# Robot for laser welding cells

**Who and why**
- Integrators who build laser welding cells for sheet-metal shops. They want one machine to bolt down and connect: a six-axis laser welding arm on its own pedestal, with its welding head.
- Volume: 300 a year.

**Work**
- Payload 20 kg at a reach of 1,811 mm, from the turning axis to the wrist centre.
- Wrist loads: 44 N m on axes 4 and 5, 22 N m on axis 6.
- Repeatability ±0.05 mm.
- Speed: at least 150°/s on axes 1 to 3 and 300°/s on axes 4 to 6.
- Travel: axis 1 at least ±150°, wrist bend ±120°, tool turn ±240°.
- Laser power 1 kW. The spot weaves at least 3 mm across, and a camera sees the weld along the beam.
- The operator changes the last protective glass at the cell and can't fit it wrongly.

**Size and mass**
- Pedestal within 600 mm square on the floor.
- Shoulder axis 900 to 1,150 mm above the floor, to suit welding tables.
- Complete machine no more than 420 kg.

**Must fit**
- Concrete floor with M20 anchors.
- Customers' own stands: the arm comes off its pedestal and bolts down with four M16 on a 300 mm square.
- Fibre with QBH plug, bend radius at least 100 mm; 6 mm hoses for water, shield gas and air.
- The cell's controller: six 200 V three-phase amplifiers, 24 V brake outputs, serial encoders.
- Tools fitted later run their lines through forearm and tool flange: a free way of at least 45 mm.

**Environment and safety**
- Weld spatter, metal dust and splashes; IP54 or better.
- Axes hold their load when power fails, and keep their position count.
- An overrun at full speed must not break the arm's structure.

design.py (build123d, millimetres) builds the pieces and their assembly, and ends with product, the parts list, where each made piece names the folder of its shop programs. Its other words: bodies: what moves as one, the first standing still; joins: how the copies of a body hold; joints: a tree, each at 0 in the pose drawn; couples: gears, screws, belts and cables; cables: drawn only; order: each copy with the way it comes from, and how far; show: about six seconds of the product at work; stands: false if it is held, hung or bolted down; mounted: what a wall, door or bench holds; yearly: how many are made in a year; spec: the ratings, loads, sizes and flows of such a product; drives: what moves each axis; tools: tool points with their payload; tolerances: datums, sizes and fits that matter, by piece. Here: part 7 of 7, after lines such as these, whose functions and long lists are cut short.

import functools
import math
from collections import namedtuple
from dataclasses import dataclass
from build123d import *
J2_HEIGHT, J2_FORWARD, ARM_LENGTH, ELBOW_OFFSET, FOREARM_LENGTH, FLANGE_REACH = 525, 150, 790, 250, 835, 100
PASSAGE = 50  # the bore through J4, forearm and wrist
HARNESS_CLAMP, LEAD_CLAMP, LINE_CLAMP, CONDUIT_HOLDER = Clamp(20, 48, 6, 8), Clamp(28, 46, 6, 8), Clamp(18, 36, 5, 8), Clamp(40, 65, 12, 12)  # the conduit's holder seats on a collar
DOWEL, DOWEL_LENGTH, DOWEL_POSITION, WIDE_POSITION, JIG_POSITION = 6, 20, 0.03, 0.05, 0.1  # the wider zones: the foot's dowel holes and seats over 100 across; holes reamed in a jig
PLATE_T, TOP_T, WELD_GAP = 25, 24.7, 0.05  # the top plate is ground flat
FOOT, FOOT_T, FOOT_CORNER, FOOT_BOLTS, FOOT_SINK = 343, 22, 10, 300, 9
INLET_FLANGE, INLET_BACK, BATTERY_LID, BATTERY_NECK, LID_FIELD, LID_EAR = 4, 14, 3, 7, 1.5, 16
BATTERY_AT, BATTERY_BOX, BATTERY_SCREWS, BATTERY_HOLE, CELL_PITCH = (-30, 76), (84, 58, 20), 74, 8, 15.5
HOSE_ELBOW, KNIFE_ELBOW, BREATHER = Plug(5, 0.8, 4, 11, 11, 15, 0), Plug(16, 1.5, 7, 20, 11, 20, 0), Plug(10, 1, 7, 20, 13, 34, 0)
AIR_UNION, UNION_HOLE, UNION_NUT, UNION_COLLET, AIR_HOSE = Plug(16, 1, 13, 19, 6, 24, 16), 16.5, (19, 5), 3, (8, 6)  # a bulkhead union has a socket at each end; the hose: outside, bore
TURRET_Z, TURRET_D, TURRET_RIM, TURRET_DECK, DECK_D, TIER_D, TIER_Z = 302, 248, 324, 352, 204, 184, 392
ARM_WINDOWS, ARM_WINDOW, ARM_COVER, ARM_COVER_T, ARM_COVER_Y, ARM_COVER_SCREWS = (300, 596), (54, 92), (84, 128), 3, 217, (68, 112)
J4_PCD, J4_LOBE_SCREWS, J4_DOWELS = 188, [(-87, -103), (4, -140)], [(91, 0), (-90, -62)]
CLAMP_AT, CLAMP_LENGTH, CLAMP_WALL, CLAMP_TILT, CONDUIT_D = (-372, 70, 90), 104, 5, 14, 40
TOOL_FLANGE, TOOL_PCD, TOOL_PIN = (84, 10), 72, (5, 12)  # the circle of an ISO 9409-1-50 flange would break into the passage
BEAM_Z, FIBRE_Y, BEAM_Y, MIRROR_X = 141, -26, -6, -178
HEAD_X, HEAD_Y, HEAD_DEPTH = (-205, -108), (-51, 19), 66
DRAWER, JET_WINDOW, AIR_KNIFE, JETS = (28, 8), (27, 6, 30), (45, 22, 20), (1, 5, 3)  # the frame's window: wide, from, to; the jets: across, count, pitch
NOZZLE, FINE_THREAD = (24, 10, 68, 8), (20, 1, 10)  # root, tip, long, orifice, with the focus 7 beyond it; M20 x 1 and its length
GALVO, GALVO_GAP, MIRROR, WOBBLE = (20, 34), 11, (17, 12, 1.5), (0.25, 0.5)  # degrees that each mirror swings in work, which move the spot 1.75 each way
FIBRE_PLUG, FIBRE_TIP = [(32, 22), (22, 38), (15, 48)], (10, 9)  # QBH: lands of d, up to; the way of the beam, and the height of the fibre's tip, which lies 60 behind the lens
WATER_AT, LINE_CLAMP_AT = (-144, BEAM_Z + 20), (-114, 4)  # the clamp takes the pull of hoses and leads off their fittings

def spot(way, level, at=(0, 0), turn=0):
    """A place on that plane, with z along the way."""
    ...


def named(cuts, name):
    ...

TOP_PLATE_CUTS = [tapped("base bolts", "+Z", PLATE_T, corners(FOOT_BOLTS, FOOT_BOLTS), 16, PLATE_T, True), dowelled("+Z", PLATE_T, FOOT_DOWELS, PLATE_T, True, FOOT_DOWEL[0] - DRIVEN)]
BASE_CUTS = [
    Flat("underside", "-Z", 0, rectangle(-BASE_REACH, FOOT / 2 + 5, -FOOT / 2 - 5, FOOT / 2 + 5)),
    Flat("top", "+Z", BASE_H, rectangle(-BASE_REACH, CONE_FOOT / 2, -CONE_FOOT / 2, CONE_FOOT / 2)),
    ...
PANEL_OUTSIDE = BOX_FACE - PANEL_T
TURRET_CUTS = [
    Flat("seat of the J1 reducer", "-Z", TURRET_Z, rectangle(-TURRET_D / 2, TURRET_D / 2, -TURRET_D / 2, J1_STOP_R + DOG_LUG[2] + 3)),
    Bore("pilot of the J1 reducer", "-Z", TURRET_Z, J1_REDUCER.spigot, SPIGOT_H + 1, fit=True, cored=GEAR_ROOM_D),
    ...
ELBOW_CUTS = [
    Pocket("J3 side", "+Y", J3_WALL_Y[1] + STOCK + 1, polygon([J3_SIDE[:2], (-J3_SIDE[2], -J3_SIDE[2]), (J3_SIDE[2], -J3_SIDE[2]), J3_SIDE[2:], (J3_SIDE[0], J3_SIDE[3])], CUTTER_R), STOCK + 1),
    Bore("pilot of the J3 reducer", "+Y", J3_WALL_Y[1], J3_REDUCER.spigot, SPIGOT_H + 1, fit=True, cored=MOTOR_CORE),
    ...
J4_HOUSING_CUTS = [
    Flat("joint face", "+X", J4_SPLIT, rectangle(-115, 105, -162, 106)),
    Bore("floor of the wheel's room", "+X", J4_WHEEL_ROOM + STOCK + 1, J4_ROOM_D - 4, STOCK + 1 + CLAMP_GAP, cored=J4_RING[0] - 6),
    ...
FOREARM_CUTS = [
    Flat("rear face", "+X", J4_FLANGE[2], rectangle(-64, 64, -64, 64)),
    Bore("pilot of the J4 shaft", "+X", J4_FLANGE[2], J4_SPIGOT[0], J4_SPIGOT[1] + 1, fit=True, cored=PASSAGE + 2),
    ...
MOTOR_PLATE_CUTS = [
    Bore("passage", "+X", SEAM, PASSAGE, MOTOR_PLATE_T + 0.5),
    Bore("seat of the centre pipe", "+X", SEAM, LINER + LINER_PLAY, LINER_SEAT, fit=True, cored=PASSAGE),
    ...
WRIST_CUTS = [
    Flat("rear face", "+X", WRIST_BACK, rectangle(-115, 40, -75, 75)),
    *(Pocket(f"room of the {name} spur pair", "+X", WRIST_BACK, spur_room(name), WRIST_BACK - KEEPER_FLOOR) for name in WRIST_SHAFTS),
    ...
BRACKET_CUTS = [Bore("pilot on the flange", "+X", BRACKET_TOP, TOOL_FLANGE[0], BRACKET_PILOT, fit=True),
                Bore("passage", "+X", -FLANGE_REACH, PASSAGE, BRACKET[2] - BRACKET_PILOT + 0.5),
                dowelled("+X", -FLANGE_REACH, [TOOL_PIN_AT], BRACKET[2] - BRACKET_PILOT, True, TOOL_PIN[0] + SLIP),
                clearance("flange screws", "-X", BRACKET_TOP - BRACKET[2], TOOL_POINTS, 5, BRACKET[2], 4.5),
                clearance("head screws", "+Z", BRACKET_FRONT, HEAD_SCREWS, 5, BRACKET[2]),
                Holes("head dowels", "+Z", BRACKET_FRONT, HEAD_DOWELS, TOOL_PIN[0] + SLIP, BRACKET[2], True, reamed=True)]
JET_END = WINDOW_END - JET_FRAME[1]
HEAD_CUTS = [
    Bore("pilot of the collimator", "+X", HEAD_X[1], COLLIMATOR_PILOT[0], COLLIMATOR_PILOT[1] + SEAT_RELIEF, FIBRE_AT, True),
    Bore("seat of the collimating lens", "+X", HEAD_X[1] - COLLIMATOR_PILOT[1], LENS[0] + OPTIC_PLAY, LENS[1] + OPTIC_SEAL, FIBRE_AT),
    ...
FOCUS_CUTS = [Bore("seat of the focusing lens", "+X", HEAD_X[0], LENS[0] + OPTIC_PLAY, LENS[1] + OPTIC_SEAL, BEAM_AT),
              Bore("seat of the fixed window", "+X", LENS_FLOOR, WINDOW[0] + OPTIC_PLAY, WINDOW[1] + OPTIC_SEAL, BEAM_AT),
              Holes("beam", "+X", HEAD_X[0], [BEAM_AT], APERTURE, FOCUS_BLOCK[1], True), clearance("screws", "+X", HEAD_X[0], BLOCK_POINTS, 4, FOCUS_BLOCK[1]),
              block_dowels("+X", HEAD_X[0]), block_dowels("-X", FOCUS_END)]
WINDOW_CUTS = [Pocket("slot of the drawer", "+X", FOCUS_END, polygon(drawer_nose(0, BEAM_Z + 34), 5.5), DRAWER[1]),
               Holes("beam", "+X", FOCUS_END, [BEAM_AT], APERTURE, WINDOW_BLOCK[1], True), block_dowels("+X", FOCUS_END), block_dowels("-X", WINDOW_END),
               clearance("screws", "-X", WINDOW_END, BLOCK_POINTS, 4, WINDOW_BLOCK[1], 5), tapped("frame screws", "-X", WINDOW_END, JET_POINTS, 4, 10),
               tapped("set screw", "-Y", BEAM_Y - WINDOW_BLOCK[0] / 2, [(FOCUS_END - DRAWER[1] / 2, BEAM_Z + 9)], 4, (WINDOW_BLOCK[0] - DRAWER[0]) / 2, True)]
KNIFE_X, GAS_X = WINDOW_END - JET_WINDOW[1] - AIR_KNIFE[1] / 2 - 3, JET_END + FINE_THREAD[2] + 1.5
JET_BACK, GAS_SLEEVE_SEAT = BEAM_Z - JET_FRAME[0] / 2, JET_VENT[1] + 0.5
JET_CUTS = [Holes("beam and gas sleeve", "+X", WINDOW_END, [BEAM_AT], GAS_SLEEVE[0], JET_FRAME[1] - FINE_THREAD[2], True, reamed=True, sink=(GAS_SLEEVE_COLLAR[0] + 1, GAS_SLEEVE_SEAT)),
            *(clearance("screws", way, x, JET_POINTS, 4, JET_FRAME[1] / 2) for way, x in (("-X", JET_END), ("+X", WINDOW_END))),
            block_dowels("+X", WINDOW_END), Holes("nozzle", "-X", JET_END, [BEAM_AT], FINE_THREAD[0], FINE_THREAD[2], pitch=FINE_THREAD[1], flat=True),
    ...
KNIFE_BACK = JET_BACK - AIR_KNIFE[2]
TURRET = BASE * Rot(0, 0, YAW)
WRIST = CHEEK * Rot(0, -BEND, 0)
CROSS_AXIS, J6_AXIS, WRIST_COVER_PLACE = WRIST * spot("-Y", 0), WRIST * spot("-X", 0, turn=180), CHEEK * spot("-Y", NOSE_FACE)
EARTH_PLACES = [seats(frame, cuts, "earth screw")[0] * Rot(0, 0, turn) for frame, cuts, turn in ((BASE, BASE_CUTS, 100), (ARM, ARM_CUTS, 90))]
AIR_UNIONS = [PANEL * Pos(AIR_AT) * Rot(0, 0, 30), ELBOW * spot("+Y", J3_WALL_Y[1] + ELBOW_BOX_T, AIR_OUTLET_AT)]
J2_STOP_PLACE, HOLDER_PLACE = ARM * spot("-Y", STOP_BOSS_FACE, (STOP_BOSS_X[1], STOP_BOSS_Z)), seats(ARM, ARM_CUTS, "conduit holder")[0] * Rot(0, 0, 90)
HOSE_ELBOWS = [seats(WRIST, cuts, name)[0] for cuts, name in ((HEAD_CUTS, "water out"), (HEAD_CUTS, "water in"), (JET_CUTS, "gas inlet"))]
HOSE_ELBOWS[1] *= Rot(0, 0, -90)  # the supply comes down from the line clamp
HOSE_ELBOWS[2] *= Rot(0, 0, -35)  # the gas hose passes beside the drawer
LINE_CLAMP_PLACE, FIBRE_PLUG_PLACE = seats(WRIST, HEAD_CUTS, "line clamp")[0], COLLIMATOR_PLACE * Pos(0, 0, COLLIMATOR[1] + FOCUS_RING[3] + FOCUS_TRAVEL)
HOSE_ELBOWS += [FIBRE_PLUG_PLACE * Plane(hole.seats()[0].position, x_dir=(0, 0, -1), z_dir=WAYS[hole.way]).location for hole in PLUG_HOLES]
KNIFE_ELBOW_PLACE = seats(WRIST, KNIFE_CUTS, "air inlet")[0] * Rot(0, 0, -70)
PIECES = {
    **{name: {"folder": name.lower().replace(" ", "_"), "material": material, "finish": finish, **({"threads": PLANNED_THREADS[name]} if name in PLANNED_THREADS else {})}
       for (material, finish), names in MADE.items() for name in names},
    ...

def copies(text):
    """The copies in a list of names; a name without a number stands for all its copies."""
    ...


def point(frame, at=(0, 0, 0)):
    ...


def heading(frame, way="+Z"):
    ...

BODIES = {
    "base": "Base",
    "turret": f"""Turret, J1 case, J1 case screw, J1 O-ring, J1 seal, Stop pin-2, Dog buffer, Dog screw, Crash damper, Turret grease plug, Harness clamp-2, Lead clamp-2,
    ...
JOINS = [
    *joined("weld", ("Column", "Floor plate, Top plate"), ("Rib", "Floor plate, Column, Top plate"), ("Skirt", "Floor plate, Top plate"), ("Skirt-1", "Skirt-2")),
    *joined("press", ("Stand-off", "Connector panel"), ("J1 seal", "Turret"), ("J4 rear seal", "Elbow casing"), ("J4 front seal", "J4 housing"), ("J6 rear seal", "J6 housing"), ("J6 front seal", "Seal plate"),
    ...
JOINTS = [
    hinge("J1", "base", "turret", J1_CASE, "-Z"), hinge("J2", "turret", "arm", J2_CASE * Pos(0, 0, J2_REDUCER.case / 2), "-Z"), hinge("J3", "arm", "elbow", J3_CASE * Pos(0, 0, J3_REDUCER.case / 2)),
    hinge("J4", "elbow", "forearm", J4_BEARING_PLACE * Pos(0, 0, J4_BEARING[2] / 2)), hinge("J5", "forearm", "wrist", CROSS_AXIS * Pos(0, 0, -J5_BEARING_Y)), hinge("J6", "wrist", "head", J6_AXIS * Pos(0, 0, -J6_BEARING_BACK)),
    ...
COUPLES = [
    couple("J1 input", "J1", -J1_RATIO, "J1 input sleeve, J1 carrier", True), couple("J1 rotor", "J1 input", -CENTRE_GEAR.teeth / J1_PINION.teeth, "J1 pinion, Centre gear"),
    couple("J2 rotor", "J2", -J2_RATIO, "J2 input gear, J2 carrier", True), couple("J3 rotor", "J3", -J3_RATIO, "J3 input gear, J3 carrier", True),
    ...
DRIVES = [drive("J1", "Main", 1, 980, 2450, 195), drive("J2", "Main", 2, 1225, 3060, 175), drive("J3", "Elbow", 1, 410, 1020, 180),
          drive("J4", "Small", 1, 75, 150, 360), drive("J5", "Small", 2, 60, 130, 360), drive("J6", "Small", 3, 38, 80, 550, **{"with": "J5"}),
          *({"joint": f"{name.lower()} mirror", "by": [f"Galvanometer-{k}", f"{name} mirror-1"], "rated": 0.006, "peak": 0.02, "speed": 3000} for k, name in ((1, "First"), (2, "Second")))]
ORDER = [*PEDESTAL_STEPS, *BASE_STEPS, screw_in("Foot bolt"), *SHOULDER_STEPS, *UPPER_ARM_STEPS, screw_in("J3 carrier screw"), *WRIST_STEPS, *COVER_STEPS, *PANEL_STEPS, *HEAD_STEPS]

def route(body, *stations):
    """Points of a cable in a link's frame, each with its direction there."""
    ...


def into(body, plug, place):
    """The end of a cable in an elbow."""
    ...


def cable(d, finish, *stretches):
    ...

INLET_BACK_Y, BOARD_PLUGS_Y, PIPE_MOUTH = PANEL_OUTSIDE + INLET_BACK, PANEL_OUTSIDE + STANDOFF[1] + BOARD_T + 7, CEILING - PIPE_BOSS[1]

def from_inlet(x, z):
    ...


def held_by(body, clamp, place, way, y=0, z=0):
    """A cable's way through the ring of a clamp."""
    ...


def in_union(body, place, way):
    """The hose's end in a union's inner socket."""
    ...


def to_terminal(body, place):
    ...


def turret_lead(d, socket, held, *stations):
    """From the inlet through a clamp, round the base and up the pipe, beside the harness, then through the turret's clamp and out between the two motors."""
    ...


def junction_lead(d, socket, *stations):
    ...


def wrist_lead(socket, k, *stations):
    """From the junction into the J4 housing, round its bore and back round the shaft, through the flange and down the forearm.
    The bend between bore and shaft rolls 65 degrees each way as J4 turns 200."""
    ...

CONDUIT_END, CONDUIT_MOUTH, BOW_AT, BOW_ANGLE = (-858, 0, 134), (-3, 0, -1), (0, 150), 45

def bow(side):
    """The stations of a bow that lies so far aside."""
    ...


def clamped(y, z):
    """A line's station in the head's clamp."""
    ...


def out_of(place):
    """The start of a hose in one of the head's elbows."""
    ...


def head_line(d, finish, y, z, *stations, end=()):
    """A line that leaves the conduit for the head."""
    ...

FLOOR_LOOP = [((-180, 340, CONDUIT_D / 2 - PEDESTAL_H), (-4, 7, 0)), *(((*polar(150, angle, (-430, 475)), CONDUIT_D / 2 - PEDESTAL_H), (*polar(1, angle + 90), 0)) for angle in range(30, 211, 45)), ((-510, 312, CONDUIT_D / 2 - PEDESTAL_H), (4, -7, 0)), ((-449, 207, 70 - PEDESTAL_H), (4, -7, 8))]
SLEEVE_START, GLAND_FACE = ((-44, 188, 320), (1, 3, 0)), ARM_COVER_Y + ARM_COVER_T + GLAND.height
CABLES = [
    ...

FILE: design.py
    cable(4.5, "#9acd32 plastic", from_inlet(48, 14), to_terminal("base", EARTH_PLACES[0])),
    cable(4.5, "#9acd32 plastic", route("arm", ((0, GLAND_FACE + 12, ARM_WINDOWS[0] + 12), "+Z")), to_terminal("arm", EARTH_PLACES[1])),
    turret_lead(12, "J1 brake", (-6, 0), ((-78, -96, 438), (-1, -3, -0.3)), ((-76, -160, 432), (1, -6, 0)), ((-50, -212, 436), (7, -6, 2))),
    turret_lead(12, "J2 brake", (6, 0), ((-100, -98, 420), (-6, -7, -2))),
    turret_lead(6, "J1 encoder", (0, 10.5), ((-76, -120, 456), "-Y"), ((-68, -186, 500), (0, -1, 5)), ((-66, -193, 588), "+Z")),
    turret_lead(6, "J2 encoder", (0, -10.5), ((-82, -100, 416), (-1, -2, 0)), ((-96, -170, 428), (0, -5, 1)), ((-92, -228, 443), "-Y")),
    junction_lead(10, "J3 brake", ((-82, -52, -74), (1, 0, -4)), ((-36, -54, -120), (9, -1, -1))),
    junction_lead(6, "J3 encoder", ((-122, -90, -18), (3, -4, -2)), ((-80, -160, -62), (3, -4, -2))),
    junction_lead(6, "J3 stator", ((-105, -36, -10), (1, 0, -1)), ((-75, -40, -75), (1, 0, -2))),
    junction_lead(6.5, "J4 brake"), junction_lead(4.5, "J4 encoder"),
    *(wrist_lead(socket, k) for k, socket in enumerate(("J5 brake", "J5 encoder", "J6 encoder", "J6 brake"))),
    *(cable(1.5, finish, route("base", ((BATTERY_AT[0] + x, PANEL_OUTSIDE + BATTERY_NECK, BATTERY_AT[1]), "+Y"), ((-18 + x, -118, 80 + x), "+X"), ((-6, BOARD_PLUGS_Y, 84 + x), "-Y"))) for finish, x in (("red plastic", 1.25), ("black plastic", -1.25))),
    cable(4, "black rubber", route("base", ((54, BOARD_PLUGS_Y, 89.5), "+Y"), ((42, -112, 118), (-1, 0, 3)), ((20, INLET_BACK_Y, 140), "-Y"))),
    cable(AIR_HOSE[0], "black plastic", in_union("base", AIR_UNIONS[0], "-Z"), route("base", ((72, 2, 136), (1, 3, -2)))),
    cable(AIR_HOSE[0], "black plastic", route("elbow", ((-210, 22, 4), (-3, -8, 5)), ((-216, 7, 14), (-3, -8, 5)), ((-227, -5, 33), (-4, 0, 7)), ((-236, 3, 49), (-4, 8, 7))), in_union("elbow", AIR_UNIONS[1], "+Z")),
    cable(CONDUIT_D, "black plastic",
          route("base", *FLOOR_LOOP), [["base", point(TURRET, (-408, 200, z)), [0, 0, 1]] for z in (-294, -130)],
          route("turret", ((-419, 200, 60), "+Z"), ((-404, 200, 250), (1, 0, 8)), ((-389, 200, 480), "+Z")),
          route("arm", ((-190, 200, 180), (4, 0, 9)), ((-126, 198, 300), (5, 0, 11)), ((-108, 190, 440), (-1, -1, 30))),
          held_by("arm", CONDUIT_HOLDER, HOLDER_PLACE, "-X"),
          route("elbow", ((-154, 246, -100), (-8, 13, 8)), ((-306, 548, -28), (-7, 4, 8)), ((-380, 516, 106), (-1, -4, 4)), ((-206, 138, 214), (-1, -9, 11))),
          route("forearm", ((-320, 70, 77), (-4, 0, 1)), ((-424, 70, 103), (-4, 0, 1)), ((-623, 36, 135), (-9, -2, 1)), ((-770, 3, 152), (-9, -1, 0)), (CONDUIT_END, CONDUIT_MOUTH))),
    head_line(8, "dark grey plastic", 3, -3, ((-88, 144, 196), (-3, 13, 15)), ((23, 210, 296), (21, -5, 3)), ((111, 118, 259), (2, -15, -13)), ((116, 50, 206), (-1, -15, -13)), ((14, -25, 141), "-X"),
              end=[["head", point(FIBRE_PLUG_PLACE, (0, 0, FIBRE_PLUG[-1][1])), heading(FIBRE_PLUG_PLACE, "-Z")]]),
    head_line(6, "blue plastic", -5, -8, *bow(-12), clamped(3, -3), ((-136, 19, 201), (-5, 6, -4)), end=into("head", HOSE_ELBOW, HOSE_ELBOWS[1])),
    cable(6, "blue plastic", out_of(HOSE_ELBOWS[0]), into("head", HOSE_ELBOW, HOSE_ELBOWS[4])),
    head_line(6, "blue plastic", -11, -5, *bow(-26), clamped(-3, -3), ((-146, -31, 199), (0, -4, -1)), ((-123, -58, 188), (6, -1, -2)), end=into("head", HOSE_ELBOW, HOSE_ELBOWS[3])),
    head_line(6, "black plastic", -4, 5, *bow(-34), clamped(-3, 3), ((-195, -5, 188), (-9, -2, -2)), ((-262, -30, 177), (-9, -1, 0)), end=into("head", HOSE_ELBOW, HOSE_ELBOWS[2])),
    head_line(6, "black plastic", 4, 8, *bow(-2), clamped(3, 3), ((-255, 52, 150), (-7, 0, -5)), end=into("head", KNIFE_ELBOW, KNIFE_ELBOW_PLACE)),
    head_line(4, "black rubber", -3, 13, *bow(-19), clamped(0, 7), ((-160, -8, 216), (-3, -2, 0)), ((MIRROR_X, FIBRE_Y, BEAM_Z + GALVO_GAP + GALVO[1]), "-Z")),
    head_line(4, "#b86a28 rubber", 9, -12, *bow(50), clamped(7, 0), ((-164, 62, 166), (-4, 1, -6)), ((MIRROR_X, BEAM_Y + GALVO_GAP + GALVO[1], BEAM_Z), "-Y")),
    head_line(5, "black rubber", -12, 6, ((49, -3, 217), (-4, 6, 7)), ((3, 41, 325), (-7, -2, 8)), ((-32, 13, 331), (-11, -13, -12)), ((-56, -37, 240), (-5, -12, -16)), ((-109, -97, BEAM_Z), "-X")),
]


def dowelled_face(cuts, at, *seats, position=DOWEL_POSITION, ground=0):
    """A joint face as datum, with its dowel holes and the named seats of gears' shafts held closely to each other."""
    holes = named(cuts, "dowel holes")
    places = [place for f in cuts if f.name in ("dowel holes", "head dowels") for place in f.seats()]
    return {"general": "ISO 2768-mK", "datums": [point(spot(holes.way, holes.level, at), (0, 0, -ground))],
            "features": [{"at": point(place, (0, 0, -2)), "size": "H7", "position": position} for place in places] + gear_seats(cuts, *seats)}


def gear_seats(cuts, *names):
    return [{"at": point(spot(f.way, f.level, f.at), (f.d / 2, 0, -f.depth / 2)), "size": "H7", "position": WIDE_POSITION if f.d > 100 else DOWEL_POSITION} for f in cuts if f.name in names]


COUNTER_SEAT_NAME, FOOT_DATUM = "seat of the countershaft's bearing", (FOOT_BOLTS / 2, 130)

TOLERANCES = {"Elbow casing": dowelled_face(ELBOW_CUTS, (0, ELBOW_OFFSET + J4_PCD / 2), COUNTER_SEAT_NAME),
              "J4 housing": dowelled_face(J4_HOUSING_CUTS, (0, J4_PCD / 2), "seat of the main bearing", COUNTER_SEAT_NAME, "pilot of the motor"),
              "Forearm": dowelled_face(FOREARM_CUTS, (PASSAGE / 2 + 8, 0)),
              "Motor plate": dowelled_face(MOTOR_PLATE_CUTS, (PASSAGE / 2 + 8, 0), "pilot of the J5 motor", "pilot of the J6 motor"),
              "Wrist body": dowelled_face(WRIST_CUTS, (PASSAGE / 2 + 8, 0), "seat of the J5 rear bearing", "seat of the J6 rear bearing", "seat of the J5 bearing", "pilot of the cover"),
              "Turret": {"general": "ISO 2768-mK", "datums": [point(spot("-Z", TURRET_Z, (-110, 20)))], "features": gear_seats(TURRET_CUTS, "pilot of the J1 reducer", "pilot of the J1 motor")},
              "Base": dowelled_face(BASE_CUTS, FOOT_DATUM, position=WIDE_POSITION), "Top plate": dowelled_face(TOP_PLATE_CUTS, FOOT_DATUM, position=JIG_POSITION, ground=PLATE_T - TOP_T),
              **{name: dowelled_face(cuts, (BEAM_Y, BEAM_Z - 20)) for name, cuts in (("Head body", HEAD_CUTS), ("Focus block", FOCUS_CUTS), ("Window block", WINDOW_CUTS), ("Jet frame", JET_CUTS))},
              "Head bracket": dowelled_face(BRACKET_CUTS, (0, -PASSAGE / 2 - 4))}


def flow(of, bar, bore, start, end):
    return {"of": of, "bar": bar, "bore": bore, "in": point(WRIST, start), "out": point(WRIST, end)}


# Cooling water through the head and then the fibre plug, the cross jet that keeps spatter off the window, and the shield gas.
FLOWS = [flow("water", 4, 4, *((WATER_AT[0], y, WATER_AT[1]) for y in (HEAD_Y[1] - 9, HEAD_Y[0] + 9))),
         {"of": "water", "bar": 4, "bore": 3, "in": point(HOSE_ELBOWS[4], (0, 0, -6)), "out": point(HOSE_ELBOWS[3], (0, 0, -6))},
         flow("air", 6, JETS[0], (KNIFE_X, BEAM_Y, KNIFE_BACK + 9), (KNIFE_X, BEAM_Y, JET_BACK - 1)),
         flow("argon", 1, 2, (GAS_X, BEAM_Y, BEAM_Z + 14), (JET_END - NOZZLE[2] + 1, BEAM_Y, BEAM_Z))]

product = {
    "name": "Six-axis laser welding arm",
    "yearly": 300,
    "pieces": PIECES,
    "bodies": {body: copies(names) for body, names in BODIES.items()},
    "joins": JOINS,
    "joints": JOINTS,
    "couples": COUPLES,
    "drives": DRIVES,
    "tools": [{"on": "Tool flange-1", "at": point(J6_AXIS, (0, 0, FLANGE_REACH)), "payload_kg": 20}],
    "cables": CABLES,
    "tolerances": TOLERANCES,
    "order": ORDER,
    "show": [{"move": {"J1": -50, "J2": 12, "J3": -6, "J5": 10, "J6": -25}, "seconds": 1.2}, {"move": {"J2": 38, "J3": -8, "J4": 25, "J5": -15}, "seconds": 1},
             {"move": {"J1": 10, "J4": -25, "J6": 60, "first mirror": WOBBLE[0], "second mirror": -WOBBLE[1]}, "seconds": 2, "steady": True},
             {"move": {"J1": 0, "J2": 0, "J3": 0, "J4": 0, "J5": 0, "J6": 0, "first mirror": -WOBBLE[0], "second mirror": WOBBLE[1]}, "seconds": 1.6}],
    "stands": False,
    "mounted": ["Floor plate-1"],
    "spec": {"grams": 378000, "flows": FLOWS, "mates": [["Base-1", f"holes {FOOT_BOLTS}"], ["Tool flange-1", f"PCD {TOOL_PCD}"]],
             "loads": [{"on": "Tool flange-1", "newtons": 200}, *({"joint": joint, "newton_metres": moment} for joint, moment in (("J4", 44), ("J5", 44), ("J6", 22)))]},
}
